We are a start-up that supplies teaching robots to universities, and our first research groups are waiting for units to use this year.
They need a four-wheel outdoor rover with a six-axis robot arm that can work beside students.

1. Ten units with users in six months, then 60 a year.
2. Full cost of at most €18,000 each, and at most €10,000 for all tooling.
3. The maker is a small sheet-metal and machine shop. Two fitters do all the assembly.
4. It must pass a 650 mm gate and turn round in a 1,200 mm passage. With the arm folded it may be 1,000 mm long and 1,050 mm high. It may weigh 100 kg, for our van's ramp.
5. It drives at 1.6 m/s, clears 100 mm under its belly, and climbs 30 degrees with a full deck.
6. The deck carries 100 kg in all. Labs will sometimes swap the arm and its equipment for their own kit.
7. The arm handles 3 kg at 500 mm reach. The tool face is ISO 9409-1-50-4-M6, with 24 V at 0.6 A for the tool, and it must turn without end for driving screws.
8. The hull stands in puddles (IP67), and the arm works in rain (IP64).
9. Four hours of mixed work on a charge. It runs on 48 V, to suit our chargers.
10. If it touches someone at either end, it stops by itself. A power cut must not let the arm fall.
11. It carries a 2D lidar that looks ahead (76 mm across, 40 mm high) and a satellite antenna (152 mm across, 5/8-11 thread) above the arm's shoulder.

# The design

**What a slope and a turn ask of each wheel**

I budget 65 kg for the base, so a full deck makes 165 kg. On 30 degrees each of four driven wheels needs, on average, 165 × 9.81 × 0.5 × 0.165 m / 4 = 33 N m. Turning on the spot on dry asphalt is harder. With a grip of 0.8, about 0.7 of each wheel's friction has to be driven, which is 226 N or 37 N m.

A 400 W servo with a 32 to 1 planetary gearbox gives 36 N m continuously and 72 N m at peak. At 3,000 rpm a 330 mm tyre then runs at 1.6 m/s.

**Through a 650 mm gate**

Steered wheels lose on width. A 330 × 82 mm tyre turned by 30 degrees reaches 118 mm to each side of its middle. Beside a 405 mm hull that makes nearly 900 mm. Fixed wheels that skid round need 587 mm, and the rover turns inside a circle of about 1,010 mm.

Left and right gearmotors lie end to end across the hull, 10 mm apart, and this sets its width. The price and the two fitters rule out suspension, with its arms, dampers and jointed, sealed drives. Pneumatic tyres take the small bumps. On uneven ground two wheels may carry everything, so I size each wheel for 810 N.

**Keeping the wheel's tilt out of the gearbox**

A wheel that carries 810 N and skids sideways puts about 136 N m on its bearings. Two 32005 tapered roller bearings, back to back, see up to 6 kN each (136 N m over 25 mm between their load centres, plus half the weight) against 32 kN static capacity. The 25 mm axle of 42CrMo4 stays under 100 MPa in bending at the hub's keyway: 117 N m on 1,250 mm³. Tripled for the notch it is 280, of some 400 in rotating bending. Its drive end has 0.12 mm of play in the gearbox's keyed bore, so the gearbox passes torque only.

The rim is two spun dishes of 2.5 mm S355, screwed to the hub. Spinning needs only a mandrel, and inner and outer dish share it. Because the rim splits, a fitter can change an inner tube without tyre levers.

**Welded first, bored afterwards**

The hull is laser-cut 5052 sheet, mostly 5 mm, TIG welded. It weighs about 15.5 kg with its deck. The same plates in steel would weigh 45 kg and bring the robot to 116 kg, over the ramp's limit. Steel of 2 mm would match the weight, but would bend five times as easily (3 × (2/5)³ = 0.19) and leave little depth for threads and O-ring seats. A moulded tub would use up the tooling money.

Welding pulls the plates, so the seats for the wheel bearings and bumper bushes are bored in the finished hull. Each seat has an O-ring. The deck closes on a 3 mm foam gasket, which steel spacers hold at 2 mm under 14 screws.

Two slotted rails on the deck take the equipment or a lab's own kit. Their centre lines lie 18.5 mm inside the edge of the frame below, so 1,000 N hardly bends the 6 mm deck. The floor is 126 mm above the ground.

**Bumpers for creeping speed**

Each end has a loop of 18 mm stainless tube on two sliding stems. They move 13 mm on springs, then 7 mm into polyurethane buffers. Proximity sensors trip after 2.5 mm.

At 0.3 m/s an 86 kg robot carries 3.9 J. At 1.6 m/s it carries 110 J, which no 20 mm stroke absorbs gently. So two ultrasonic sensors look out at bumper height from each end. With anything within 1 m of the leading end, the control board allows only 0.3 m/s. Slowing to that takes 0.57 m: 0.16 m in a 0.1 s delay and 0.41 m at 3 m/s². The sensors are blind up to 0.19 m from the bumper, so the board must still be set to creep at each start.

**Three kilograms at half a metre**

The upper arm is 244 mm between axes, the forearm 213 mm, and the wrist adds 85 mm, so the tool's axis gets 542 mm from the shoulder's. At 500 mm the payload asks 15 N m of the shoulder, and the arm's own weight about 18 more.

| Joint | Payload case, N m | Drive, continuous, N m | Reducer peak, N m | Brake slips at, N m |
|---|---|---|---|---|
| Shoulder (base: less) | 33 | 34 | 57 | 40 |
| Elbow | 16 | 19 | 37 | 20 |
| Wrists | 4 | 7.5 | 19 | 10 |

One joint size throughout would be simpler to buy. But three wrists of shoulder size add about 1.2 kg each near the tool, 18 N m more at the shoulder, and overload it. So there are three sizes with one layout.

Planetary reducers are cheaper than strain wave units. But 5 arc minutes of backlash in one joint is 0.7 mm at the tool. I take strain wave units of 100 to 1, with a crossed roller bearing for the output. Frameless motors on hollow shafts leave the middle free for the cable.

The brake is a spring-driven pin that drops between the arms of a star on the motor shaft. The star slips between two bronze washers, so an emergency stop at speed should load the shoulder's reducer with 53 of its 57 N m, which a shim trims on the bench.

**Castings without dies**

Joint housings and the elbow bend are sand cast in A356, which takes four patterns. Each housing is shaped round one core, with walls that can be bored afterwards. Three moulds for the caps would cost more than the tooling budget at some €5,000 each, so the caps are sintered in PA12. Links, foot and tool flange are turned from 6061.

**Power, leads and sensors**

A 48 V, 20 Ah battery lies on the floor between two cross members, under a tray with the drive electronics. Two contactors in series cut the power after a stop, and the logic keeps its 24 V. Every lead crosses the deck in a sealed socket or coupler.

A 3.5 mm cable runs in lengths from joint to joint, through tubes of 8 mm bore. The first five joints have software limits, so it only twists. The last joint turns endlessly and feeds the tool through a slip ring.

The lidar sits on a cross rail just in front of the equipment box. A 404 mm mast puts the antenna's foot at 850 mm, above the shoulder at 598 mm. A tilt sensor on the control board stays in the hull when a lab takes off the equipment box and its IMU.

**Assembly and service**

The hull is welded and coated first. Then come gearmotors, axle units, bumpers, battery, tray, deck, equipment box and wheels. Joints are built on the bench and joined by rings of radial screws. The arm's plug is reached through a 40 mm hole in the lid, so the arm comes off with the box closed. Battery work means lifting box and deck. To spare that for small faults, the branch fuses are electronic and reset at the main switch.

**Against the brief**

- Ten units in six months: open. The reducers' cases are made to order, and this is the main delivery risk. For 60 a year the two fitters' hours have still to be worked out.
- €18,000 and €10,000: not costed; quotes are needed. Flat-cut sheet, sand castings, sintered caps, rigid axles and four equal wheel drives serve them.
- Gate, passage and size: met, at 587 mm wide, 865 mm long and 919 mm high. With tyre guards it may grow to 630 × 950 mm, and still turns inside 1,140 mm. The folded arm, upper arm upright, reaches 880 mm.
- Mass: not shown until the tyre guards are drawn. The budget of 86 kg leaves 14 kg for them; the first unit is to be weighed with them.
- Belly: met, at 126 mm. Speed: 1.62 m/s on a round tyre; a loaded one rolls a little shorter, so to be tested.
- 30 degrees with a full deck: missed for long climbs. The average is 33 of 36 N m, but the weight shifts to the lower wheels. With the common centre of gravity at 350 mm the upper pair grips for only 8 N m each, and the lower pair needs 59 each, within the 72 N m peak. Short climbs are to be tested; with the centre above 424 mm (245 / tan 30) the rover tips. The tilt sensor, set for each lab's kit, has the control board stop the wheels before that, which is to be tested too. Gearmotors strong enough for long climbs are too long for this width.
- Deck load: met, 1,000 N on the rails. On 100 mm of one, 32 mm inside the line of the deck's spacers, it is 1,000 × 32 / 600 = 53 MPa in the deck, of 276.
- Arm: to be tested. Holding still with the payload's centre at 500 mm takes 33 of 34 N m at the shoulder, and the links' weights are estimates. Fast cycles need testing too, and 3 kg is not rated between 500 and 542 mm.
- Tool face, supply and endless turning: met, with four M6 on 50 mm and two 1 A slip ring ways a pole.
- IP67 and IP64: to be tested. Lidar, receiver and IMU still need types rated for rain.
- Four hours: 960 Wh allows 240 W on average; to be tested. Computer, lamps, coils, receiver and sensors take some 80 W; wheels and arm aren't summed yet.
- Stop on touch: missed at the corners, where the outer 92 mm on each side is bare tyre and only the range sensors act. On the bumpers, to be tested at 0.3 m/s. With a full deck the energy would be 7.4 J, so the control board is set to 0.2 m/s for that case, which leaves 3.3 J. The flanks have no bumper. Guards with pressure strips, round the end and flank of each tyre, must stop the wheels too; with 0.1 s of delay and 3 m/s² that takes 45 mm from 0.3 m/s. The gate leaves only 31 mm a side for guard and clearance, so the control board holds all turns to 0.1 m/s sideways at the tyres' corners, which takes 12 mm. Brackets that reach round the tyres, and strips that give by these distances, have still to be worked out. Whether the range sensors see a leg in front of a tyre is to be tested.
- Power cut: to be tested, since dry friction sets the brakes' grip, which is a fifth over the load at the shoulder. Each joint may also turn up to 0.9 degrees before its pin catches. Shoulder, elbow and first wrist together make that about 15 mm at the tool. The reducers' friction adds a third to the grip, so shoulder and elbow should hold 53 and 27 N m; one more spring each would take the reducers past their peaks in an emergency stop. Cut off while sinking at 180 degrees a second, the payload alone (3.7 J) runs on for 11 degrees against the 20 N m to spare. A lower speed limit has to be worked out.
- Arm beside students: not shown. Its force and speed limits (ISO/TS 15066) have to be set and measured before release.
- Lidar and antenna: met. The lidar sees nothing astern or below about 0.4 m.

The model that follows doesn't have the tyre guards yet. It can't be released for work beside students until it has them, bumpers and guards have stopped it on touch, the tilt sensor has stopped it short of tipping, the arm's brakes have held in a power cut, and the arm's force and speed limits have been set and measured. How long are your steepest climbs with a full deck?

design.py (build123d, millimetres) builds the pieces and their assembly, and ends with product, the parts list, where each made piece names the folder of its shop programs. Its other words: bodies: what moves as one, the first standing still; joins: how the copies of a body hold; joints: a tree, each at 0 in the pose drawn; stops: copies that meet at the end of a range; loops: pins that close a linkage; couples: gears, screws, belts and cables; rolls: how it runs on the floor; springs: their two ends; cables: drawn only; order: each copy with the way it comes from, and how far; show: about six seconds of the product at work; along: threaded on before the wire is fixed; carries: the load of its use; yearly: how many are made in a year; spec: the ratings, loads, sizes and flows of such a product; drives: what moves each axis; tools: tool points with their payload; unit: two parts of one bought reducer or screw. Part 1 of 5:

FILE: design.py
"""Four-wheel skid-steer rover with a six-axis cobot arm. The nose points to -x, the rover's left side to -y."""

from functools import cache
from math import atan2, cos, degrees, hypot, radians, sin, tan

from build123d import *


# ---------------------------------------------------------------- Hull
HULL_W, PLATE = 405, 5
FLOOR_Z, FLOOR_L = 126, 635
DECK_Z, DECK_L, DECK_T = 341, 594, 6
DECK_GASKET, COVER_GASKET = (3, 2), (2, 1.4)  # closed-cell foam as cut, and as squeezed
SPACER_D = 8  # the deck is screwed down on steel spacers, which set its gasket's squeeze
FRAME_W, FRAME_T, FRAME_THREAD = 18, 12, 7.5  # frame under the deck, with blind threads
END_X = 370  # outer face of the end walls
WING_Y, WING_ANGLE = 102, 9  # the end walls sweep back from here
NOSE_Z, NOSE_ANGLE = 330.5, 25  # underside of the nose plate at the deck's edge
CHIN_Z, CHIN_ANGLE, CHIN_T = 195, 54, 8
GROOVES, GROOVE_PITCH, GROOVE_W, GROOVE_DEEP = 15, 24, 12, 2.5
WELD_GAP = 0.1
TRIM_T, TRIM_Z = 1, (163, 212)
HALF_W, INNER_Y = HULL_W / 2, HULL_W / 2 - PLATE
FLOOR_TOP = FLOOR_Z + PLATE
RIM_Z = DECK_Z - DECK_T - DECK_GASKET[1]
WING_START = WING_Y + 2 * PLATE * sin(radians(WING_ANGLE))
WING_L = (INNER_Y - WING_START) / cos(radians(WING_ANGLE))
WING_BACK = WING_L * sin(radians(WING_ANGLE))
CORNER_X = END_X - WING_BACK
WALL_TOP = NOSE_Z - (END_X - DECK_L / 2) * tan(radians(NOSE_ANGLE))
WALL_FOOT = CHIN_Z + PLATE / tan(radians(CHIN_ANGLE))
CORNER_TOP = WALL_TOP + WING_BACK * tan(radians(NOSE_ANGLE))
WING_DROP = WING_BACK * tan(radians(CHIN_ANGLE))
CHIN_L = (END_X - FLOOR_L / 2) * cos(radians(CHIN_ANGLE)) + (CHIN_Z - FLOOR_TOP) * sin(radians(CHIN_ANGLE)) - WELD_GAP
DECK_SCREWS = [(125 * k, s * 193) for s in (-1, 1) for k in range(-2, 3)] + [(s * 289, y) for s in (-1, 1) for y in (-60, 60)]
DECK_NOTCH_X, DECK_NOTCH = 187.5, (5, 2)  # in its edges, for a lever
SPARE_THREADS = [(-269, y) for y in (-100, 0, 100)]  # for accessories; set screws close them
BULKHEAD_X, BULKHEAD_THREAD, BULKHEAD_L = 264, 20, 22  # every lead crosses the deck in a sealed socket, under the hood
SOCKETS_Y, COUPLERS_Y, VENT_Y = {"computer": 0, "arm supply": -54, "arm safety": -88}, (40, 80, 120), -124

# Panels on the nose and tail: x across the rover, y down the slope
PANEL_T = 2
PANEL_SEAL = (1, 0.8)  # a rubber ring under every round part's bezel: as cut, and as squeezed
PANEL = [(5, 5, 2), (162, 5, 2), (162, 56, 2), (WING_Y, 63, 20), (5, 63, 2)]
PANEL_WINDOW = [(14, 14, 3), (153, 14, 3), (153, 47, 3), (WING_Y, 53, 20), (14, 53, 3)]
PANEL_SCREWS = [(10, 9.5), (84, 9.5), (157, 9.5), (157, 51.5), (84, 58), (10, 58)]
STOP_AT, STOP_THREAD = (67, 31), 16
BUTTONS_AT, BUTTON_THREAD = [(107, 32), (134, 32)], 19
PILOTS_AT, PILOT_D = [(23, 40), (43, 42)], 6
TOGGLE_AT = (22, 22)
SCREEN_AT, SCREEN = (76, 32.5), (104, 29)
SCREEN_LAND, SCREEN_COVER_T = 5, 1.5  # a clear cover is bonded over the display on an unbroken land
PORTS_AT, PORT_THREAD = [(40, 32), (80, 32), (120, 32)], 19
LAMP_AT, LAMP_PLATE, LAMP_SCREWS, LAMP_BODY, LAMP_WINDOW = (46, 244), (70, 78), (58, 66), 34, 40
FACE_Z, FACE_PLATE, FACE_SCREWS = 245, (202, 82), (116, 70)
FACE_SLOT, FACE_SLOT_Z = (96, 14), 222
RANGE_THREAD, RANGE_L, RANGE_SEAL = 12, 34, (12.7, 18, 1.5)  # a range sensor looks out of each end of that slot

# Bumpers
BUMPER_X, BUMPER_Z, BUMPER_H = 423.5, 250, 92
TUBE_D, TUBE_WALL, TUBE_BEND = 18, 2, 27
BOW_MIDDLE, BOW_SWEEP, BOW_WING = 91.5, 17, 70  # straight, angle, straight
STEM_Y, STEM_D, STEM_IN = 83, 16, 47
COPE = 3  # a coped end stops this far from the axis of the tube that it meets
# The bumper's sensor trips after 2.5 mm; from 0.3 m/s (3.9 J) the rover stands before the buffers are used up. The lidar sees nothing astern or under 0.4 m,
# so two range sensors in each end look out at bumper height: with anything within 1 m of the leading end, or a lead broken, the control board allows no more than that speed.
# Slowing to it from 1.6 m/s takes 0.57 m, at 3 m/s2 after 0.1 s. With a full deck the board is set to 0.2 m/s instead (3.3 J), and it holds all turns to 0.1 m/s sideways at the tyres' corners
BUMPER_TRAVEL, BUFFER_GIVE = 13, 7  # on the springs alone, then into the buffers
BUFFER, BUFFER_WASHER = (8.5, 14, 25), (8.4, 15, 1.6)  # bore, outside, length; fully pressed, the buffer fills the bush
LUG_W, LUG_T, LUG_FLOAT = 16, 5, 3  # the stems are pinned to the frame, one of them in a slot, so that they can't cock
TONGUE_T, TONGUE_PLAY = 11, 0.4  # each stem's tongue lies between two lugs, so a push on one tube alone is a couple on the pin, 1 kN at the tyres' 675 N
PIN_D, PIN_L, PIN_Z, PIN_EDGE = 6, 20, 37, 6
UPRIGHT_HOLE = 10  # in front of each stem; it vents the upright while the lugs are welded on
TAIL_D, STEM_PLAY = 8, 0.2  # the stem runs in grease at both ends of its bush, 120 apart
BUSH_HOLE, BUSH_LEAD_IN, BUSH_FLANGE, BUSH_EARS = 25, 1, 5, 38
BUSH_D, BUSH_L, BUSH_END = BUSH_HOLE - 0.1, 112, 6
SENSOR_Z, SENSOR_GAP, SENSOR_HOLE, SENSOR_TRIP, STEM_THREAD = -26, 0.6, 8.2, 2.5, 10
COLLAR_D, COLLAR_W = 42, 14  # carries the sensor's thread
SPRING_D, SPRING_WIRE, SPRING_COILS, SPRING_FREE = 15, 1.4, 8, 47
BUFFER_Z = BUSH_END - BUSH_L
SPRING_Z = BUFFER_Z + BUFFER[2] + BUFFER_WASHER[2]
SPRING_L = -STEM_IN - SPRING_Z

# Inside the hull
BATTERY, STRAP = (170, 300, 110), (25, 200, 1.5)
SHEET_T, CROSS_FLANGE = 3, 32
PAD, PAD_SQUEEZE = (24, 240, 8), 2
CROSS_X = BATTERY[0] / 2 + 0.5
TRAY_Z = FLOOR_TOP + BATTERY[2] + PAD[2] - PAD_SQUEEZE
TRAY_L, TRAY_TAB = 400, (140, 30)
TRAY_HALF = BATTERY[1] / 2 + 0.5 - SHEET_T
TRAY_SCREW = (CROSS_X + 20, 135)
EAR, EAR_T = 10, 3  # mounting flanges of the bought electronic units
DRIVER, DRIVERS_AT = (84, 150, 36), [(-156, -58), (156, -10)]
CONVERTER, CONVERTERS_AT = (64, 60, 30), [(62, -92), (62, 0)]
CONTACTOR, CONTACTORS_AT = (44, 44, 56), [(-62, 100), (172, 112)]
PRECHARGE, PRECHARGE_AT = (24, 30, 26), (132, 112)
SAFETY_RELAY, SAFETY_RELAY_AT = (80, 96, 24), (-156, 88)
FUSE, FUSE_AT = (26, 56, 26), (0, 96)
FUSE_BOX, FUSE_BOX_AT = (32, 56, 30), (8, 14)
LOW_FUSES, LOW_FUSES_AT = (60, 28, 30), (156, -122)
BUSBAR, BUSBAR_AT = (40, 44, 28), (62, 92)
CLAMP, CLAMP_AT = (70, 40, 28), (-50, 24)
CONTROL_BOARD, CONTROL_AT, CONTROL_HOLES = (100, 80), (-42, -76), (92, 72)
CONTROL_PLUGS = {"panel": (-26, -24), "lamps": (-8, -33), "bumpers": (23, -33), "supply": (42, -20), "computer": (42, -6), "switch": (42, 7), "safety": (42, 22),
                 "contactor": (22, 33), "front driver": (-20, 33), "rear driver": (0, 33)}
BOARD_T, STANDOFF_H = 1.6, 10
TILT_SENSOR, TILT_SENSOR_AT = (12, 12, 3), (-36, 18)  # on the control board, near one of its screws

# ---------------------------------------------------------------- Wheels; z runs outward from the hull's side
TYRE_D, TYRE_W, CROWN_R, LUGS = 330, 82, 110, 12
LUG = [(-26, 43), (18, 43), (46, 1), (44, -5), (30, -5), (-8, 29)]  # round the tyre, across it
WHEELBASE, TRACK = 490, 505
AXLE_Z, WHEEL_MID = TYRE_D / 2, TRACK / 2 - HALF_W
DISH_T, RIM_PCD, RIM_SCREWS, RIM_TURNS, TYRE_TURNS = 2.5, 100, 5, (225, 0, 59, 0), (8, 21, 29, 0)
BEAD_SEAT, BEAD_SQUEEZE, INNER_TUBE_T = 152.4, 0.3, 1.2  # 6 inch rim; at 1.5 bar each bead presses on its dish with 4 kN
VALVE_D, VALVE_R, VALVE_Z = 10.5, 66.5, 9  # the rim's hole for a TR87 valve
VALVE_BASE, VALVE_STEM, VALVE_CAP = 10, 7.7, 9.5  # TR87: its rubber base, its 8V1 thread, its cap
HUB_D, HUB_BOSS, HUB_BORE, HUB_Z = 116, 38, 25, (38, 59)
SEAT_R = BEAD_SEAT / 2 - DISH_T
DISH = [(HUB_BOSS / 2 + 0.25, DISH_T), (65, DISH_T, 5), (68, 17, 4.5), (SEAT_R, 18.5, 3.5), (SEAT_R, 25, 4.5), (89.5, 35)]  # the face that is seen
HUB_FACE = WHEEL_MID - DISH_T
AXLE_D, AXLE_END, AXLE_THREAD = 25, 82, 12
DRIVE_D, DRIVE_END, DRIVE_PLAY = 18, -49, 0.12  # greased; the play is more than the 0.04 by which a laden skid turn moves this end, so the gearbox takes torque only
DRIVE_KEY, HUB_KEY = (32, 6, 6, 3.5, 2.8), (20, 8, 7, 4, 3.3)  # DIN 6885: length, width, height, depth in the axle, and in the hub
WHEEL_BEARING, CONES_Z = (AXLE_D, 47, 15, 11.5), (-2, 30)  # 32005, back to back: bore, outside, width, the cup's width; the backs of the two cones
SHIM = (AXLE_D, 35, CONES_Z[1] - CONES_Z[0] - 2 * WHEEL_BEARING[2])  # DIN 988 support ring between the cones, chosen for 0.02 of preload
BEARING_NUT, BEARING_NUT_PITCH = (AXLE_D, 38, 32, 9), 1.5  # KMK 5, self-locking: thread, outside, face, width; it draws both cones up solid on that ring
SEAL, SEAL_Z = (35, 52, 7), 30.5  # runs on the axle's hardened collar
BOX_PILOT, BOX_PCD, BOX_FLANGE, SERVO_W, SERVO_CORNER = 50, 70, 62, 60, 8  # 60 mm servo gearbox flange
SPIGOT_D, SPIGOT_LEAD_IN, BARREL_D, BEARING_FLANGE = 56, (1, 30), 58, (82, 7)  # the lead-in: deep, angle
CRADLE_T, CRADLES_Z = 8, (-84, -170)  # the gearmotor lies in them, in line with its seat, until its screws are in

# ---------------------------------------------------------------- Rails, box and sensors
PROFILE, PROFILE_CORE, SLOT_W, SLOT_LIP, SLOT_DEEP = 20, 4.2, 6.2, 1.8, 6.1  # 20 mm profile, slot 6
RAIL_L, RAIL_Y, CROSS_RAIL_L, CROSS_RAIL_X, END_CAP_T = 562, 161, 354, -273, 3
RAIL_TOP = DECK_Z + PROFILE
OUTER_SLOT, INNER_SLOT = RAIL_Y + PROFILE / 2, RAIL_Y - PROFILE / 2
RAIL_TAIL_X, BOLT_SEAL = 262, (5.7, 9, 1)  # the rails are bolted from inside the hull, on bonded seals
BOLT_Z = DECK_Z - DECK_T - BOLT_SEAL[2]
LID_Z, LID_T, LID_X, LID_W, LID_CORNER = 446, 3, (-262, 298), 380, 8
BOX_X, BOX_W, BOX_T = (-257, 293), 370, 2
BOX_H = LID_Z - LID_T - DECK_Z
WINDOW, CHEEK_W = (102, 95), 18
ARM_X, ARM_PLATE = -47, (245, 376, 10)
PLATE_ROOM = 1.5  # the arm plate slides through the welded, coated hood with this much room under it and at its ends; its screws then draw it up
TAB_L, TAB_PLAY, REAR_TABS, SIDE_TAB_X = 64, 0.4, (-113, 0, 113), 234  # the walls' tabs stand through the lid
POST_PITCH, ACCESS_D = 80, 18
POST_H = LID_Z - LID_T - ARM_PLATE[2] - RAIL_TOP
POSTS = [(k * POST_PITCH, s * OUTER_SLOT) for s in (-1, 1) for k in (-1, 0, 1)]
LID_SCREWS = {4: 160, 3: 120}  # thread: side of its square
CABLE_HOLE_X, CABLE_HOLE_D = 97, 40
ARM_CABLE_D = 3.5  # from the foot's gland down through that hole
ARM_SOCKET, ARM_PLUG = (32, 32, 42), (16, 32, 12, 10)  # under the hole, where two fingers reach the plug: its grip and its nose, across and long
HATCH, HATCH_COVER, HATCH_SCREWS = (230, 84), (260, 98), (246, 64)  # in the hood's back: reaches the plugs and the deck's rear screws
AERIAL_AT, AERIAL_THREAD = (157, 54), 12  # on the hood's back
MAST_AT, MAST_D, MAST_BORE, MAST_H, MAST_THREAD, MAST_PITCH = (256, -159), 16, 8, 404, 12, 1
MAST_BLOCK, MAST_SOCKET = (60, 50, 20), 17  # welded into the hood's corner
ANTENNA_THREAD, ANTENNA_PITCH, ANTENNA_DEEP = 15.875, 2.309, 16  # 5/8-11 UNC survey mount
ANTENNA_SOCKET = (5, 6)  # MCX, in the middle of the mount; its plug passes the mast and swivels
LIDAR_D, LIDAR_BASE, LIDAR_H, LIDAR_SCREWS, LIDAR_THREAD, LIDAR_PLATE_Y = 76, 18, 40, (40, 28), 6.5, 44
SHELF_X, SHELF_W, SHELF_SCREWS = (-200, 244), 320, (-180, 100)
CONTROLLER, CONTROLLER_AT = (210, 190, 58), (-65, 0)
COMPUTER, COMPUTER_AT = (104, 170, 52), (186, 44)
RECEIVER, RECEIVER_AT = (70, 60, 34), (172, -98)
IMU, IMU_AT = (36, 36, 22), (80, -95)

# ---------------------------------------------------------------- Arm
POSE = dict(base=9, shoulder=20, elbow=27, wrist_1=-19, wrist_2=-93, wrist_3=170)
SHOULDER_HEIGHT, UPPER_ARM, FOREARM, ELBOW_OFFSET, FLANGE_REACH = 152, 244, 213, 92.5, 82
FOOT_D, FOOT_PCD, FOOT_SEAT, FOOT_GLAND_Z = 128, 110, 12, 12
UPPER_TUBE, FOREARM_TUBE = (66, 56), (54, 43)  # outside, bore
TOOL_D, TOOL_PCD, TOOL_RECESS, TOOL_SOCKET_Z = 63, 50, 31.5, -18  # ISO 9409-1-50-4-M6
WALL, GAP, BAND_T = 4, 0.5, 2  # cast wall, running gap of a joint, sealing band
CAP_WALL, CAP_LIP = 2.2, (1, 2.6)  # the lip stands out so far, and is so thick
CAP_CURVE = ((0, 0), (0.35, 0.06), (0.65, 0.24), (0.88, 0.58), (1, 1))  # share of the cap's height, and of the way in to its flat top
CAP_ANGLES, CAP_SEAT = (60, 180, 300), 5
CAP_NOTCH_W = 4.6  # where a screw's pocket runs out of the flank, a notch ends its outer wall at 1 mm
RING_SCREWS = 6

# What all six joints share
SHAFT_BEARING = (15, 24, 5, 17.9)  # 6802
SHAFT_END, SHAFT_BORE, SHAFT_FLAT = 14, 11, 6.4
CABLE_TUBE, TUBE_SEAT, TUBE_NOSE, TUBE_FLAT = (10, 8), 9.5, 1, 4.7
GENERATOR_HUB, GENERATOR_L, REDUCER_SEAL, GEAR_FLANGE_T = 17, 9, (17, 23, 3), 5
DOWEL_DEEP, DOWEL_PASS = 4, 3.1
FLANGE_T, RING_T, SPLINE_T, OUTPUT_WEB, OUTPUT_PILOT, PILOT_L = 2.5, 8, 8, 4, 14, 10
STAR_TIP, STAR_ROOT, STAR_T, STAR_ARMS = 16.1, 11.5, 2, 4
# A size's wave springs lie nested, centred by the shaft; each adds 24 N, and on the dry star 0.1 N m of slip torque. At the joint 4, 2 and 1 of them slip at 40, 20 and 10 N m,
# a third more with the reducer's friction: over what the payload asks (33, 16, 4), and under the reducers' peaks (57, 37, 19)
BRAKE_WASHER, WAVE_SPRING, WAVE_T, WAVE_H = (22, 0.5), (14.2, 20), 0.2, 1.15
PACK_PLACES, BRAKE_SHIM = 5, (SHAFT_END, 20, WAVE_T)  # shims fill the other places; the top one is exchanged to trim the slip torque on the bench
SNAP_RING, SNAP_GROOVE = (15.6, 0.46), (13.3, 0.56)  # takes the springs' force, and sets their height
MOTOR_RING, OUTPUT_RING, END_PLAY = (22, 2.5), (22, 3), 0.2  # both encoders are optical, so neither the solenoid's iron nor its coil moves their reading
BRAKE_R, BRAKE_ANGLE, BRAKE_LEGS, BRAKE_STROKE, SOLENOID_D = 16, 120, 25, 5, 9
STANDOFF_R, LEAD_ANGLE = 19, 225
SLIP_RING_L, SLIP_FLANGE, SLIP_PCD, SLIP_ARM_T = 13, (20, 1.5), 14.6, 1
SLIP, GLUE, PRESS = 0.04, 0.05, 0.02  # on the diameter, off or on the shaft
JOURNAL, BEARING_SEAT, GENERATOR_SEAT = SHAFT_BEARING[0] + PRESS / 2, SHAFT_BEARING[1] + PRESS, SHAFT_END - PRESS  # k5; the other two leave room for retaining compound


class JointSize:
    """One size of arm joint. z runs from the housing's open end to its cap, x along the branch."""

    def __init__(j, **sizes):
        vars(j).update(sizes)
        j.r = j.d / 2
        j.rim = j.centre + j.r + 1.5 - j.r * tan(radians(j.slant))  # the slanted rim, on the axis
        j.cap_r = j.r - 5.5  # cap screws
        j.spot = round(j.slant / 24, 1)  # their spot faces just level the slanted rim
        j.seat = j.gear_l + 2 * FLANGE_T  # the housing's ring, on which can, plate and reducer are clamped
        j.can_d = j.stator + 4
        j.coils = j.seat + 2.5
        j.stack_z = j.coils + (j.motor_l - j.stack) / 2
        j.bulkhead = j.coils + j.motor_l + 1
        j.can_top = j.bulkhead + SHAFT_BEARING[2] + 1
        j.front_bearing = j.gear_l + 1.5
        j.star_z = j.can_top + 1
        j.washer_z = j.star_z - BRAKE_WASHER[1]
        j.spring_z = j.star_z + STAR_T + BRAKE_WASHER[1]
        j.shim_z = j.spring_z + WAVE_H + j.springs * WAVE_T
        j.shims = PACK_PLACES - j.springs
        j.ring_z = j.shim_z + j.shims * BRAKE_SHIM[2]
        j.snap_z = j.ring_z + MOTOR_RING[1]
        j.board_z = j.can_top + STANDOFF_H
        j.shaft_start, j.shaft_end = j.gear_l - GENERATOR_L, j.board_z - 0.6
        j.seal_z = j.bearing_w + 2
        j.tube_top = j.board_z + 6.5
        j.plug_r = j.can_d / 2 + 1  # the bus plug under the board: its cores hang beside the can


# Outside: d, centre (open end to branch), reach (axis to the next open end), top (branch to the cap's top), slant (of the rim),
# the cap's flat top, band, and notches (screw's angle: height over the rim). lead_r and lead_row: the place and the length of the motor plug's row of contacts.
SHOULDER = JointSize(name="Shoulder", d=90, centre=56, reach=64, top=53, slant=23, top_slant=6, top_d=68, top_x=1, band=11, notches={60: 11, 180: 12, 300: 11}, socket=76, screw=4,
                      gear=20, gear_d=80, gear_l=36, gear_pcd=73, pitch_d=50.8, bearing_w=11, output_d=51, output_pcd=40, output_screw=4,
                      stator=60, stack=10, motor_l=19, air=43, rotor_bore=33, slots=18, springs=4, board_d=76, lead_r=24, lead_row=16)
ELBOW = JointSize(name="Elbow", d=76, centre=44, reach=54, top=48, slant=23, top_slant=23, top_d=60, top_x=-16, band=8.5, notches={}, socket=64, screw=3,
                   gear=17, gear_d=68, gear_l=28, gear_pcd=61, pitch_d=43.2, bearing_w=9, output_d=41, output_pcd=32, output_screw=4,
                   stator=50, stack=8, motor_l=16, air=35, rotor_bore=26, slots=18, springs=2, board_d=66, lead_r=23.6, lead_row=10)
WRIST = JointSize(name="Wrist", d=64, centre=43, reach=42, top=43, slant=15, top_slant=14, top_d=44, top_x=-4, band=8.5, notches={60: 7, 180: 13, 300: 7}, socket=52, screw=3,
                   gear=14, gear_d=57, gear_l=24, gear_pcd=51, pitch_d=35.6, bearing_w=8, output_d=33, output_pcd=25, output_screw=3,
                   stator=40, stack=8, motor_l=15, air=25.5, rotor_bore=17, slots=12, springs=1, board_d=54, lead_r=18.8, lead_row=7.5)
SIZES = (SHOULDER, ELBOW, WRIST)
FOOT_H = SHOULDER_HEIGHT - SHOULDER.centre  # to the base joint's open end
UPPER_TUBE_L = UPPER_ARM - SHOULDER.reach - ELBOW.reach
BEND_R = ELBOW_OFFSET - ELBOW.centre - ELBOW.band
FOREARM_TUBE_L = FOREARM - BEND_R - WRIST.band - WRIST.reach
TOOL_FACE = WRIST.centre - FLANGE_REACH

PITCH = {2: 0.4, 3: 0.5, 4: 0.7, 5: 0.8, 6: 1, 8: 1, 10: 1, 12: 1.75}
CLEAR = {2: 2.2, 3: 3.4, 4: 4.5, 5: 5.5, 6: 6.6}
KEY_AF = {2: 1.5, 3: 2.5, 4: 3, 5: 4, 6: 5}
HEAD_D = {2: 3.8, 3: 5.5, 4: 7, 5: 8.5, 6: 10}
CLINCH_HOLE = 5.4  # for an M4 self-clinching nut
SUNK = 2.24  # countersunk head, ISO 10642, times the thread
UP, DOWN = (Align.CENTER, Align.CENTER, Align.MIN), (Align.CENTER, Align.CENTER, Align.MAX)


# ================================================================ Sketches and features
def outline(corners, plane=Plane.XY):
    """A closed sketch through corners (x, y); a third number rounds the corner, or chamfers it if it is negative."""
    if sum(a[0] * b[1] - b[0] * a[1] for a, b in zip(corners, [*corners[1:], corners[0]])) < 0:
        corners = corners[::-1]
    with BuildSketch(plane) as shape:
        Polygon(*[c[:2] for c in corners], align=None)
        for x, y, size in (c for c in corners if len(c) > 2):
            corner = shape.vertices().sort_by_distance((x, y))[0]
            fillet(corner, size) if size > 0 else chamfer(corner, -size)
    return shape.sketch


def section(corners):
    """Half the section of a round piece, from corners (diameter, z)."""
    return outline([(d / 2, *rest) for d, *rest in corners], Plane.XZ)


def ring(inside, outside, z0, z1):
    return section([(inside, z0), (outside, z0), (outside, z1), (inside, z1)])


def beside(path, thickness):
    """The other face of a sheet that lies to the right of a path of corners."""
    ways = [atan2(b[1] - a[1], b[0] - a[0]) for a, b in zip(path, path[1:])]
    out = []
    for (x, y, *radius), a, b in zip(path, [ways[0], *ways], [*ways, ways[-1]]):
        reach = thickness / cos((b - a) / 2)
        out.append((x + reach * sin((a + b) / 2), y - reach * cos((a + b) / 2), *(r + (thickness if b > a else -thickness) for r in radius)))
    return out


def both_sides(corners):
    return corners + [(-x, *rest) for x, *rest in corners[::-1]]


def grid(dx, dy, at=(0, 0)):
    return [(at[0] + sx * dx / 2, at[1] + sy * dy / 2) for sx in (-1, 1) for sy in (-1, 1)]


def polar(r, angle):
    return r * cos(radians(angle)), r * sin(radians(angle))


def circle_of(pcd, count, start):
    return [polar(pcd / 2, start + k * 360 / count) for k in range(count)]


def on(points, z, flip=False):
    return [Location((x, y, z), (180 * flip, 0, 0)) for x, y in points]


def spoke(r, z, angle):
    """A place on a barrel, with its z pointing outward."""
    return Rot(0, 0, angle) * Location((r, 0, z), (0, 90, 0))


def holes(places, d, depth):
    with Locations(*places):
        Cylinder(d / 2, depth, align=DOWN, mode=Mode.SUBTRACT)


def cross_holes(places, d, depth):
    """Holes that start on a round face."""
    holes([p * Pos(0, 0, 0.2) for p in places], d, depth + 0.2)


def blind(places, d, depth):
    """Holes that end in the drill's point."""
    with Locations(*places):
        add(revolve(section([(0, 0), (d, 0), (d, -depth), (0, -depth - 0.3 * d)]), Axis.Z, mode=Mode.PRIVATE), mode=Mode.SUBTRACT)


def tapped(places, d, depth):
    """Blind threads; the core hole runs two pitches deeper."""
    holes(places, d, depth)
    blind(places, d - PITCH[d], depth + 2 * PITCH[d])


def dowel_holes(places, d, depth):
    """Blind and reamed; the pilot hole runs a little deeper."""
    holes(places, d, depth)
    blind(places, d - 0.2, depth + 0.5)


def countersunk(places, d, depth, deeper=0):
    with Locations(*places):
        add(revolve(section([(0, 1), (SUNK * d + 2 * deeper + 2, 1), (CLEAR[d], (CLEAR[d] - SUNK * d) / 2 - deeper), (CLEAR[d], -depth), (0, -depth)]), Axis.Z, mode=Mode.PRIVATE), mode=Mode.SUBTRACT)


def ears(size, at=(0, 0)):
    """Screw places of a bought electronic unit: four on a large one, two on a small one."""
    span = size[1] + EAR
    return grid(size[0] - 16, span, at) if size[0] > 80 else [(at[0], at[1] - span / 2), (at[0], at[1] + span / 2)]


# ================================================================ Standard parts
def hex_socket(z, across, depth):
    with BuildSketch(Plane.XY.offset(z - depth)) as socket:
        RegularPolygon(across / 2, 6, major_radius=False)
    extrude(socket.sketch, depth, mode=Mode.SUBTRACT)


@cache
def make_cap_screw(d, length):
    with BuildPart() as screw:
        revolve(section([(0, -length), (d, -length, -0.12 * d), (d, 0), (HEAD_D[d], 0), (HEAD_D[d], d, -0.1 * d), (0, d)]), Axis.Z)
        hex_socket(d, KEY_AF[d], 0.55 * d)
    return screw.part


@cache
def make_sunk_screw(d, length):
    with BuildPart() as screw:
        revolve(section([(0, -length), (d, -length, -0.1 * d), (d, -(SUNK - 1) * d / 2), (SUNK * d, 0), (0, 0)]), Axis.Z)
        hex_socket(0, KEY_AF.get(d - 1, 1.3), 0.4 * d)
    return screw.part


@cache
def make_button_screw(d, length):
    with BuildPart() as screw:
        revolve(section([(0, -length), (d, -length, -0.12 * d), (d, 0), (1.9 * d, 0), (1.9 * d, 0.1 * d), (1.5 * d, 0.38 * d), (0.8 * d, 0.55 * d), (0, 0.55 * d)]), Axis.Z)
        hex_socket(0.55 * d, 0.6 * d, 0.35 * d)
    return screw.part


@cache
def make_nut(d, across, height):
    with BuildPart() as nut:
        with BuildSketch():
            RegularPolygon(across / 2, 6, major_radius=False)
        extrude(amount=height)
        revolve(section([(d, 0), (1.2 * across, 0, -0.1 * across), (1.2 * across, height, -0.1 * across), (d, height)]) if height > 5 else ring(d, 1.12 * across, 0, height), Axis.Z, mode=Mode.INTERSECT)
    return nut.part


@cache
def make_lock_nut():
    with BuildPart() as nut:
        add(make_nut(AXLE_THREAD, 18, 10.8))
        revolve(section([(AXLE_THREAD, 10.8), (16.9, 10.8), (16.9, 14.4, -1.2), (AXLE_THREAD, 14.4)]), Axis.Z)
    return nut.part


@cache
def make_clinch_nut():
    with BuildPart() as nut:
        revolve(section([(4, -0.9), (CLINCH_HOLE, -0.9), (CLINCH_HOLE, 0), (7.9, 0), (7.9, 2), (4, 2)]), Axis.Z)
    return nut.part


@cache
def make_washer(bore, d, thick):
    with BuildPart() as washer:
        revolve(ring(bore, d, 0, thick), Axis.Z)
    return washer.part


@cache
def make_dowel(d, length):
    with BuildPart() as pin:
        revolve(section([(0, 0), (d, 0, -0.1 * d), (d, length, -0.1 * d), (0, length)]), Axis.Z)
    return pin.part


@cache
def make_set_screw(d, length):
    with BuildPart() as screw:
        revolve(section([(0, -length), (d, -length, -0.12 * d), (d, 0), (0, 0)]), Axis.Z)
        hex_socket(0, d / 2, 0.6 * d)
    return screw.part


@cache
def make_spring_pin(d, length):
    with BuildPart() as pin:
        revolve(section([(0.6 * d, 0), (d, 0, -0.1 * d), (d, length, -0.1 * d), (0.6 * d, length)]), Axis.Z)
        Box(d, 0.12 * d, length, align=(Align.MIN, Align.CENTER, Align.MIN), mode=Mode.SUBTRACT)
    return pin.part


@cache
def make_standoff(d, across, stud):
    with BuildPart() as standoff:
        with BuildSketch():
            RegularPolygon(across / 2, 6, major_radius=False)
        extrude(amount=STANDOFF_H)
        Cylinder(d / 2, stud, align=DOWN)
        holes([(0, 0, STANDOFF_H)], d, 2 * d)
    return standoff.part


@cache
def make_inner_ring(bearing):
    bore, _, width, land = bearing
    with BuildPart() as race:
        revolve(ring(bore, land, 0, width), Axis.Z)
    return race.part


@cache
def make_outer_ring(bearing):
    # Balls and seals are drawn as one with this ring
    _, d, width, land = bearing
    shield, race_d = land + 0.4, d - (land - bearing[0])
    with BuildPart() as race:
        revolve(section([(race_d, 0), (d, 0), (d, width), (race_d, width), (race_d, width - 0.3), (shield, width - 0.3), (shield, 0.3), (race_d, 0.3)]), Axis.Z)
    return race.part


@cache
def make_o_ring(bore, cord):
    with BuildPart() as seal:
        Torus((bore + cord) / 2, cord / 2)
    return seal.part


@cache
def make_shaft_seal(bore, d, width):
    """As sold: its case is over the bore's size, and its lip under the shaft's. The spring's side is at z = 0."""
    grip, wall = width / 9, width / 5
    with BuildPart() as seal:
        revolve(section([(d + grip / 3, 0), (d + grip / 3, width), (bore + grip, width), (bore - grip, 0.3 * width), (bore + 2.5 * wall, 0.15 * width), (bore + 2.5 * wall, width - wall),
                         (d - wall, width - wall), (d - wall, 0)]), Axis.Z)
    return seal.part


@cache
def make_key(size, square_end=False):
    long, wide, high, *_ = size
    with BuildPart() as key:
        with BuildSketch():
            SlotOverall(long, wide)
            if square_end:
                Rectangle(long / 2, wide, align=(Align.MAX, Align.CENTER))
        extrude(amount=high)
    return key.part


@cache
def make_bearing_nut():
    """z = 0 is the face that bears on the cone."""
    bore, d, face, width = BEARING_NUT
    with BuildPart() as nut:
        revolve(section([(bore, 0), (face, 0), (d, (d - face) / 2 * tan(radians(30))), (d, width, -0.4), (bore, width)]), Axis.Z)
        with PolarLocations(d / 2, 4):
            Box(4, 5, width, align=UP, mode=Mode.SUBTRACT)
    return nut.part


@cache
def make_bearing_cone():
    # Its back is at z = 0. Rollers and cage are drawn as one with it
    bore, d, width, cup = WHEEL_BEARING
    with BuildPart() as cone:
        revolve(section([(bore, 0), (37.5, 0), (37.5, 2.5), (d - 3.6, 2.5), (d - 3.6, width - cup), (d - 9.6, width - 1), (31, width - 1), (31, width), (bore, width)]), Axis.Z)
    return cone.part


@cache
def make_bearing_cup():
    _, d, width, cup = WHEEL_BEARING
    with BuildPart() as race:
        revolve(section([(d - 3.5, width - cup), (d, width - cup), (d, width), (d - 10, width)]), Axis.Z)
    return race.part


@cache
def make_slot_nut():
    """z = 0 is the profile's face."""
    with BuildPart() as nut:
        extrude(outline(both_sides([(2.9, -0.3), (2.9, -SLOT_LIP), (5, -SLOT_LIP), (5, -3.4), (3.2, -5.2)]), Plane.XZ), 5, both=True)
        holes([(0, 0, 0)], 5, 6)
    return nut.part


@cache
def make_gland(thread, d, height, bore):
    with BuildPart() as gland:
        revolve(section([(bore, -6), (thread, -6), (thread, 0), (d, 0), (d, 0.2 * height), (d - 2, 0.2 * height), (d - 2, 0.35 * height), (d, 0.45 * height), (d, height, 0.2 * d), (bore, height)]), Axis.Z)
    return gland.part


@cache
def make_bulkhead(above, below):
    """A sealed socket or vent that is screwed into the deck; a socket is drawn with its two plugs."""
    with BuildPart() as bulkhead:
        revolve(section([(0, -below), (17, -below, -1), (17, -DECK_T), (BULKHEAD_THREAD, -DECK_T), (BULKHEAD_THREAD, 0), (19, 0), (19, above, -2), (0, above)]), Axis.Z)
        with BuildSketch():
            RegularPolygon(12, 6, major_radius=False)
        extrude(amount=4)
    return bulkhead.part


# ================================================================ Hull
def make_floor():
    with BuildPart() as floor:
        Box(FLOOR_L, HULL_W, PLATE, align=UP)
    return floor.part


BEARING_SCREWS = circle_of(BOX_PCD, 4, 45)
AXLES = [(s * WHEELBASE / 2, AXLE_Z) for s in (-1, 1)]
SIDE_HOLES = [(x + u, y + v) for x, y in AXLES for u, v in BEARING_SCREWS]
SEAT_MOUTH = SPIGOT_D + 2 * SPIGOT_LEAD_IN[0] * tan(radians(SPIGOT_LEAD_IN[1]))


@cache
def make_side_plate():
    heel = END_X - (CHIN_Z - FLOOR_TOP) / tan(radians(CHIN_ANGLE))
    with BuildPart() as side:
        extrude(outline(both_sides([(heel, FLOOR_TOP), (CORNER_X, CHIN_Z - WING_DROP), (CORNER_X, CORNER_TOP), (DECK_L / 2, NOSE_Z), (DECK_L / 2, RIM_Z)])), PLATE)
        holes(on(AXLES, PLATE), SPIGOT_D, PLATE)
        holes(on(SIDE_HOLES, PLATE), CLEAR[5], PLATE)
        with Locations(*on(AXLES, PLATE)):
            Cone(SPIGOT_D / 2, SEAT_MOUTH / 2, SPIGOT_LEAD_IN[0], align=DOWN, mode=Mode.SUBTRACT)
    return side.part


@cache
def make_side_trim():
    with BuildPart() as trim:
        right = [(CORNER_X - 1, CORNER_TOP), (DECK_L / 2, NOSE_Z - 0.5)]
        extrude(outline([(0, TRIM_Z[0], 3), *right, (0, TRIM_Z[1], 3), *[(-x, z) for x, z in right[::-1]]]), TRIM_T)
    return trim.part


WING = Pos(WING_Y, 0, 2 * PLATE) * Rot(0, -WING_ANGLE, 0) * Pos(0, 0, -2 * PLATE)  # on the end wall: x along the wing, z inward
WING_OUTLINE = [(0, WALL_FOOT), (WING_L, WALL_FOOT - WING_DROP), (WING_L, CORNER_TOP), (0, WALL_TOP)]
STEMS = [(s * STEM_Y, BUMPER_Z) for s in (-1, 1)]
BUSH_SCREWS = [(0, s * BUSH_EARS / 2) for s in (-1, 1)]
WALL_THREADS = {4: [(x + u, y + v) for x, y in STEMS for u, v in BUSH_SCREWS], 3: grid(*FACE_SCREWS, (0, FACE_Z))}
RANGE_HOLES = [(s * (FACE_SLOT[0] - FACE_SLOT[1]) / 2, FACE_SLOT_Z) for s in (-1, 1)]


@cache
def make_end_wall():
    """x across the rover, y up, z inward."""
    with BuildPart() as wall:
        extrude(outline([(0, WALL_FOOT), (WING_Y, WALL_FOOT), (WING_Y, WALL_TOP), (0, WALL_TOP)]), PLATE)
        revolve(wall.faces().sort_by(Axis.X)[-1], Axis((WING_Y, 0, 2 * PLATE), (0, -1, 0)), WING_ANGLE)
        extrude(outline(WING_OUTLINE, Plane(WING)), PLATE)
        with BuildSketch(Plane(WING)):
            with Locations(LAMP_AT):
                RectangleRounded(LAMP_WINDOW, LAMP_WINDOW, 3)
        extrude(amount=PLATE, mode=Mode.SUBTRACT)
        holes([WING * p for p in on(grid(*LAMP_SCREWS, LAMP_AT), PLATE)], 3, PLATE)
        mirror(about=Plane.YZ)
        holes(on(STEMS, PLATE), BUSH_HOLE, PLATE + 1)
        with Locations(*on(STEMS, 0)):
            Cone(BUSH_HOLE / 2 + BUSH_LEAD_IN, BUSH_HOLE / 2, BUSH_LEAD_IN, align=UP, mode=Mode.SUBTRACT)
        for d, points in WALL_THREADS.items():
            holes(on(points, PLATE), d, PLATE)
        holes(on(RANGE_HOLES, PLATE), RANGE_THREAD, PLATE)
    return wall.part


CHIN_OUTLINE = both_sides([(WING_Y + 0.8, WELD_GAP), (INNER_Y, (WING_BACK + 0.2) / cos(radians(CHIN_ANGLE)) + WELD_GAP), (INNER_Y, CHIN_L)])
GROOVES_X = [(k - GROOVES // 2) * GROOVE_PITCH for k in range(GROOVES)]


@cache
def make_chin_plate():
    with BuildPart() as chin:
        extrude(outline(CHIN_OUTLINE), CHIN_T)
        with Locations(*[(x, CHIN_L / 2, CHIN_T) for x in GROOVES_X]):
            Box(GROOVE_W, CHIN_L + 2, GROOVE_DEEP, align=DOWN, mode=Mode.SUBTRACT)
    return chin.part


NOSE_THREADS = [(s * x, y) for s in (-1, 1) for x, y in PANEL_SCREWS]


@cache
def make_nose_plate():
    long, short = ((x - DECK_L / 2) / cos(radians(NOSE_ANGLE)) for x in (END_X, CORNER_X))
    with BuildPart() as nose:
        extrude(outline(both_sides([(HALF_W, 0), (HALF_W, short), (INNER_Y, short), (WING_START, long)])), PLATE)
        for side in (-1, 1):
            extrude(outline([(side * x, y, r) for x, y, r in PANEL_WINDOW]), PLATE, mode=Mode.SUBTRACT)
        holes(on(NOSE_THREADS, PLATE), 3, PLATE)
    return nose.part


def deck_ring(width):
    with BuildSketch() as shape:
        Rectangle(DECK_L, width)
        RectangleRounded(DECK_L - 2 * FRAME_W, 2 * (INNER_Y - FRAME_W), 6, mode=Mode.SUBTRACT)
    return shape.sketch


def make_deck_frame():
    with BuildPart() as frame:
        extrude(deck_ring(2 * INNER_Y), FRAME_T)
        tapped(on(DECK_SCREWS, FRAME_T), 4, FRAME_THREAD)
    return frame.part


def make_deck_gasket():
    thick = DECK_GASKET[0]
    with BuildPart() as gasket:
        extrude(deck_ring(HULL_W), thick)
        holes(on(DECK_SCREWS, thick), SPACER_D + 0.2, thick)
    return gasket.part


RAIL_BOLTS = [(ARM_X + x, y) for x, y in POSTS] + [(x, s * INNER_SLOT) for x in (CROSS_RAIL_X, RAIL_TAIL_X) for s in (-1, 1)]
DECK_SOCKETS, DECK_COUPLERS, DECK_VENT = ([(BULKHEAD_X, y) for y in places] for places in (SOCKETS_Y.values(), COUPLERS_Y, [VENT_Y]))
BULKHEADS = DECK_SOCKETS + DECK_COUPLERS + DECK_VENT


def make_deck():
    with BuildPart() as deck:
        with BuildSketch():
            RectangleRounded(DECK_L, HULL_W, 2)
            with Locations(*grid(2 * DECK_NOTCH_X, HULL_W)):
                RectangleRounded(DECK_NOTCH[0], 2 * DECK_NOTCH[1], 0.8, mode=Mode.SUBTRACT)
        extrude(amount=DECK_T)
        countersunk(on(DECK_SCREWS, DECK_T), 4, DECK_T)
        holes(on(RAIL_BOLTS, DECK_T), CLEAR[5], DECK_T)
        holes(on(SPARE_THREADS, DECK_T), 4, DECK_T)
        holes(on(BULKHEADS, DECK_T), BULKHEAD_THREAD, DECK_T)
    return deck.part


def panel(side, openings):
    with BuildPart() as plate:
        extrude(outline([(side * x, y, r) for x, y, r in PANEL]), PANEL_T)
        holes(on([(side * x, y) for x, y in PANEL_SCREWS], PANEL_T), CLEAR[3], PANEL_T)
        for d, points in openings:
            holes(on([(side * x, y) for x, y in points], PANEL_T), d + 0.2, PANEL_T)
    return plate.part


def make_control_panel():
    return panel(-1, [(STOP_THREAD, [STOP_AT]), (BUTTON_THREAD, BUTTONS_AT), (PILOT_D, [*PILOTS_AT, TOGGLE_AT])])


def make_display_panel():
    with BuildPart() as plate:
        add(panel(1, []))
        with BuildSketch():
            with Locations(SCREEN_AT):
                RectangleRounded(SCREEN[0] + 0.4, SCREEN[1] + 0.4, 1)
        extrude(amount=PANEL_T, mode=Mode.SUBTRACT)
    return plate.part


@cache
def make_port_panel():
    return panel(1, [(PORT_THREAD, PORTS_AT)])


@cache
def make_panel_gasket():
    thick = COVER_GASKET[0]
    with BuildPart() as gasket:
        extrude(outline(PANEL), thick)
        extrude(outline(PANEL_WINDOW), thick, mode=Mode.SUBTRACT)
        holes(on(PANEL_SCREWS, thick), CLEAR[3], thick)
    return gasket.part


@cache
def make_lamp_gasket():
    thick = COVER_GASKET[0]
    with BuildPart() as gasket:
        with BuildSketch():
            RectangleRounded(*LAMP_PLATE, 4)
            RectangleRounded(LAMP_WINDOW, LAMP_WINDOW, 3, mode=Mode.SUBTRACT)
        extrude(amount=thick)
        holes(on(grid(*LAMP_SCREWS), thick), CLEAR[3], thick)
    return gasket.part


@cache
def make_lamp_plate():
    with BuildPart() as plate:
        with BuildSketch():
            RectangleRounded(*LAMP_PLATE, 4)
            RectangleRounded(LAMP_BODY + 0.4, LAMP_BODY + 0.4, 2, mode=Mode.SUBTRACT)
        extrude(amount=PANEL_T)
        holes(on(grid(*LAMP_SCREWS), PANEL_T), CLEAR[3], PANEL_T)
    return plate.part


@cache
def make_face_plate():
    with BuildPart() as plate:
        with BuildSketch():
            RectangleRounded(*FACE_PLATE, 4)
            with Locations(*[(side * FACE_PLATE[0] / 2, BUMPER_Z - FACE_Z) for side in (-1, 1)]):
                RectangleRounded(FACE_PLATE[0] - 2 * STEM_Y + BUSH_WIDE + 3, BUSH_TIP + 3, 4, mode=Mode.SUBTRACT)
            with Locations((0, FACE_SLOT_Z - FACE_Z)):
                SlotOverall(*FACE_SLOT, mode=Mode.SUBTRACT)
            with Locations((0, -4), (0, 11), (0, 26)):
                SlotOverall(104, 6, mode=Mode.SUBTRACT)
        extrude(amount=PANEL_T)
        holes(on(grid(*FACE_SCREWS), PANEL_T), CLEAR[3], PANEL_T)
    return plate.part


CROSS_H = TRAY_Z - FLOOR_TOP
CROSS_WINDOWS, CROSS_WINDOW_D = [(x, 52) for x in (-150, -50, 50, 150)], 56
CROSS_NUTS = [Location((s * TRAY_SCREW[1], CROSS_H, TRAY_SCREW[0] - CROSS_X), (-90, 0, 0)) for s in (-1, 1)]


@cache
def make_cross_member():
    """x across the rover, y up, the flange along z."""
    under = CROSS_H - SHEET_T
    with BuildPart() as member:
        extrude(outline([(0, 0), (CROSS_H, 0, 2 * SHEET_T), (CROSS_H, CROSS_FLANGE), (under, CROSS_FLANGE), (under, SHEET_T, SHEET_T), (0, SHEET_T)], Plane.YZ), INNER_Y, both=True)
        holes(on(CROSS_WINDOWS, SHEET_T), CROSS_WINDOW_D, SHEET_T)
        holes(CROSS_NUTS, CLINCH_HOLE, SHEET_T)
    return member.part


HULL_UNITS = [*((DRIVER, at) for at in DRIVERS_AT), *((CONVERTER, at) for at in CONVERTERS_AT), *((CONTACTOR, at) for at in CONTACTORS_AT), (FUSE, FUSE_AT), (FUSE_BOX, FUSE_BOX_AT),
              (LOW_FUSES, LOW_FUSES_AT), (BUSBAR, BUSBAR_AT), (CLAMP, CLAMP_AT), (SAFETY_RELAY, SAFETY_RELAY_AT), (PRECHARGE, PRECHARGE_AT)]
TRAY_NUTS, TRAY_THREADS = [p for unit in HULL_UNITS for p in ears(*unit)], grid(*CONTROL_HOLES, CONTROL_AT)
TRAY_SCREWS = grid(2 * TRAY_SCREW[0], 2 * TRAY_SCREW[1])


def make_tray():
    """Carries the drive electronics and holds the battery down; its two tabs hold it sideways."""
    out, low = TRAY_HALF + 2 * SHEET_T, SHEET_T - TRAY_TAB[1]
    with BuildPart() as tray:
        with BuildSketch():
            RectangleRounded(TRAY_L, 2 * TRAY_HALF, 6)
        extrude(amount=SHEET_T)
        extrude(outline(both_sides([(out, SHEET_T, 2 * SHEET_T), (out, low), (out - SHEET_T, low), (out - SHEET_T, 0, SHEET_T)]), Plane.YZ), TRAY_TAB[0] / 2, both=True)
        holes(on(TRAY_SCREWS, SHEET_T), CLEAR[4], SHEET_T)
        holes(on(TRAY_NUTS, SHEET_T), CLINCH_HOLE, SHEET_T)
        holes(on(TRAY_THREADS, SHEET_T), 3, SHEET_T)
    return tray.part

@cache
def make_battery_pad():
    with BuildPart() as pad:
        with BuildSketch():
            RectangleRounded(*PAD[:2], 4)
        extrude(amount=PAD[2])
    return pad.part


def make_control_board():
    with BuildPart() as board:
        with BuildSketch():
            RectangleRounded(*CONTROL_BOARD, 3)
        extrude(amount=BOARD_T)
        holes(on(grid(*CONTROL_HOLES), BOARD_T), 3.2, BOARD_T)
    return board.part


def make_tilt_sensor():
    with BuildPart() as sensor:
        Box(*TILT_SENSOR, align=UP)
    return sensor.part


def make_battery():
    with BuildPart() as battery:
        Box(*BATTERY, align=UP)
        fillet(battery.edges(), 5)
        with Locations(Location((0, BATTERY[1] / 2, 50), (-90, 0, 0))):
            Box(30, 16, 8, align=UP)  # plug
    return battery.part


def make_battery_strap():
    """The pack's lifting handle, its ends bonded into the pack's wrap; it lies flat between the two pads. z = 0 is the pack's top."""
    wide, long, thick = STRAP
    upper = [(-long / 2, thick), (20 - long / 2, thick), (40 - long / 2, 2 * thick), (long / 2 - 40, 2 * thick), (long / 2 - 20, thick), (long / 2, thick)]
    with BuildPart() as strap:
        extrude(outline(upper + [(y, z - thick) for y, z in upper[::-1]], Plane.YZ), wide / 2, both=True)
    return strap.part


@cache
def make_unit(size, fins=0):
    """A bought electronic unit on its mounting flange."""
    with BuildPart() as unit:
        Box(*size, align=UP)
        chamfer(unit.edges().group_by(Axis.Z)[-1], 2)
        with BuildSketch():
            RectangleRounded(size[0], size[1] + 2 * EAR, 3)
        extrude(amount=EAR_T)
        holes(on(ears(size), EAR_T), CLEAR[4], EAR_T)
        if fins:
            with Locations((0, 0, size[2])):
                with GridLocations((size[0] - 16) / (fins - 1), 0, fins, 1):
                    Box(4, size[1] - 50, 6, align=DOWN, mode=Mode.SUBTRACT)
    return unit.part


@cache
def make_panel_part(thread, bezel, height, depth):
    """A round switch, lamp or socket that a nut draws down on its seal; z = 0 is the panel's face."""
    with BuildPart() as part:
        revolve(section([(0, -depth), (thread - 2, -depth), (thread - 2, -8), (thread, -8), (thread, PANEL_SEAL[1]), (bezel, PANEL_SEAL[1]), (bezel, height, -min(height / 3, bezel / 10)),
                         (0.74 * bezel, height), (0.74 * bezel, height / 2), (0.68 * bezel, height / 2), (0.68 * bezel, height), (0, height)]), Axis.Z)
    return part.part


def make_stop_head():
    with BuildPart() as head:
        revolve(section([(0, 0), (16, 0), (16, 3), (24, 3), (24, 11, 2), (17, 12), (17, 15, 1.5), (0, 15)]), Axis.Z)
    return head.part


def make_toggle():
    with BuildPart() as toggle:
        revolve(section([(0, -16), (5, -16), (5, -8), (PILOT_D, -8), (PILOT_D, PANEL_SEAL[1]), (9, PANEL_SEAL[1]), (9, 2), (5, 2), (5, 5), (2.5, 5), (3.2, 14, 1), (0, 14)]), Axis.Z)
    return toggle.part


def make_display():
    with BuildPart() as display:
        with BuildSketch():
            RectangleRounded(*SCREEN, 1)
        extrude(amount=-PANEL_T)
        with Locations((0, 0, -PANEL_T)):
            Box(SCREEN[0] + 8, SCREEN[1] + 4, 12, align=DOWN)
    return display.part


def make_display_cover():
    with BuildPart() as cover:
        with BuildSketch():
            RectangleRounded(SCREEN[0] + 2 * SCREEN_LAND, SCREEN[1] + 2 * SCREEN_LAND, 3)
        extrude(amount=SCREEN_COVER_T)
    return cover.part


@cache
def make_range_sensor():
    """Screwed through the end wall from inside. z = 0 is the wall's outer face; its own lies level with the face plate."""
    seat = -PLATE - RANGE_SEAL[2]
    with BuildPart() as sensor:
        revolve(section([(0, -RANGE_L), (RANGE_THREAD, -RANGE_L, -1), (RANGE_THREAD, PANEL_T, -0.6), (0, PANEL_T)]), Axis.Z)
        with BuildSketch(Plane.XY.offset(seat)):
            RegularPolygon(8.5, 6, major_radius=False)
        extrude(amount=-5)
    return sensor.part


@cache
def make_lamp():
    with BuildPart() as lamp:
        with BuildSketch():
            RectangleRounded(LAMP_BODY, LAMP_BODY, 2)
        extrude(amount=-22)
        with BuildSketch():
            RectangleRounded(44, 44, 5)
        extrude(amount=4)
        with BuildSketch(Plane.XY.offset(4)):
            RectangleRounded(32, 32, 4)
        extrude(amount=-1, mode=Mode.SUBTRACT)
    return lamp.part


# ================================================================ Bumpers
@cache
def make_bumper_bow():
    """Half of the loop: x toward the hull, y outward from the middle, z up."""
    kink = TUBE_BEND * tan(radians(BOW_SWEEP / 2))
    back, out = polar(kink + BOW_WING + TUBE_BEND, 90 - BOW_SWEEP)
    half = [(0, 0), (0, BOW_MIDDLE + kink), (back, BOW_MIDDLE + kink + out)]
    with BuildPart() as bow:
        with BuildLine() as path:
            FilletPolyline(*[(*p, BUMPER_H / 2) for p in half], *[(*p, -BUMPER_H / 2) for p in half[::-1]], radius=TUBE_BEND)
        with BuildSketch(Plane((0, 0, BUMPER_H / 2), z_dir=(0, 1, 0))):
            Circle(TUBE_D / 2)
            Circle(TUBE_D / 2 - TUBE_WALL, mode=Mode.SUBTRACT)
        sweep(path=path.line)
    return bow.part


@cache
def make_bumper_upright():
    with BuildPart() as upright:
        revolve(ring(TUBE_D - 2 * TUBE_WALL, TUBE_D, COPE - BUMPER_H / 2, BUMPER_H / 2 - COPE), Axis.Z)
        with Locations(*[Location((0, 0, s * BUMPER_H / 2), (90, 0, 0)) for s in (-1, 1)]):
            Cylinder(TUBE_D / 2 + WELD_GAP, TUBE_D + 2, mode=Mode.SUBTRACT)
    return upright.part


UPRIGHT_FRONT = spoke(TUBE_D / 2, 0, 180)


@cache
def make_stem_upright():
    with BuildPart() as upright:
        add(make_bumper_upright())
        cross_holes([UPRIGHT_FRONT], UPRIGHT_HOLE, TUBE_D / 2)
    return upright.part


STEM_OUT = BUMPER_X - END_X
STEM_STOP, FULL_STROKE = SPRING_Z + BUMPER_TRAVEL, BUMPER_TRAVEL + BUFFER_GIVE
STEM_GROOVE = (13, SENSOR_Z + SENSOR_TRIP, SENSOR_Z + FULL_STROKE + 3)  # comes under the sensor when the bumper gives
STEM_RING_GROOVE, BUSH_RING_GROOVE = (13.6, 3, 5.2), (21.9, -4.5, -1.7)  # for O-rings 13 x 1.5 and 21 x 2
TONGUE_Z = (PIN_Z - PIN_EDGE - 1.5, PIN_Z + PIN_EDGE)
STEM_SECTION = [(0, -BUSH_L), (TAIL_D, -BUSH_L, -0.3), (TAIL_D, STEM_STOP), (11.5, STEM_STOP, -0.3), (11.5, -STEM_IN), (STEM_D - STEM_PLAY, -STEM_IN, -0.5),
                (STEM_D - STEM_PLAY, TONGUE_Z[1], -0.5), (0, TONGUE_Z[1])]
STEM_PIN = spoke(TONGUE_T / 2, PIN_Z, 90)
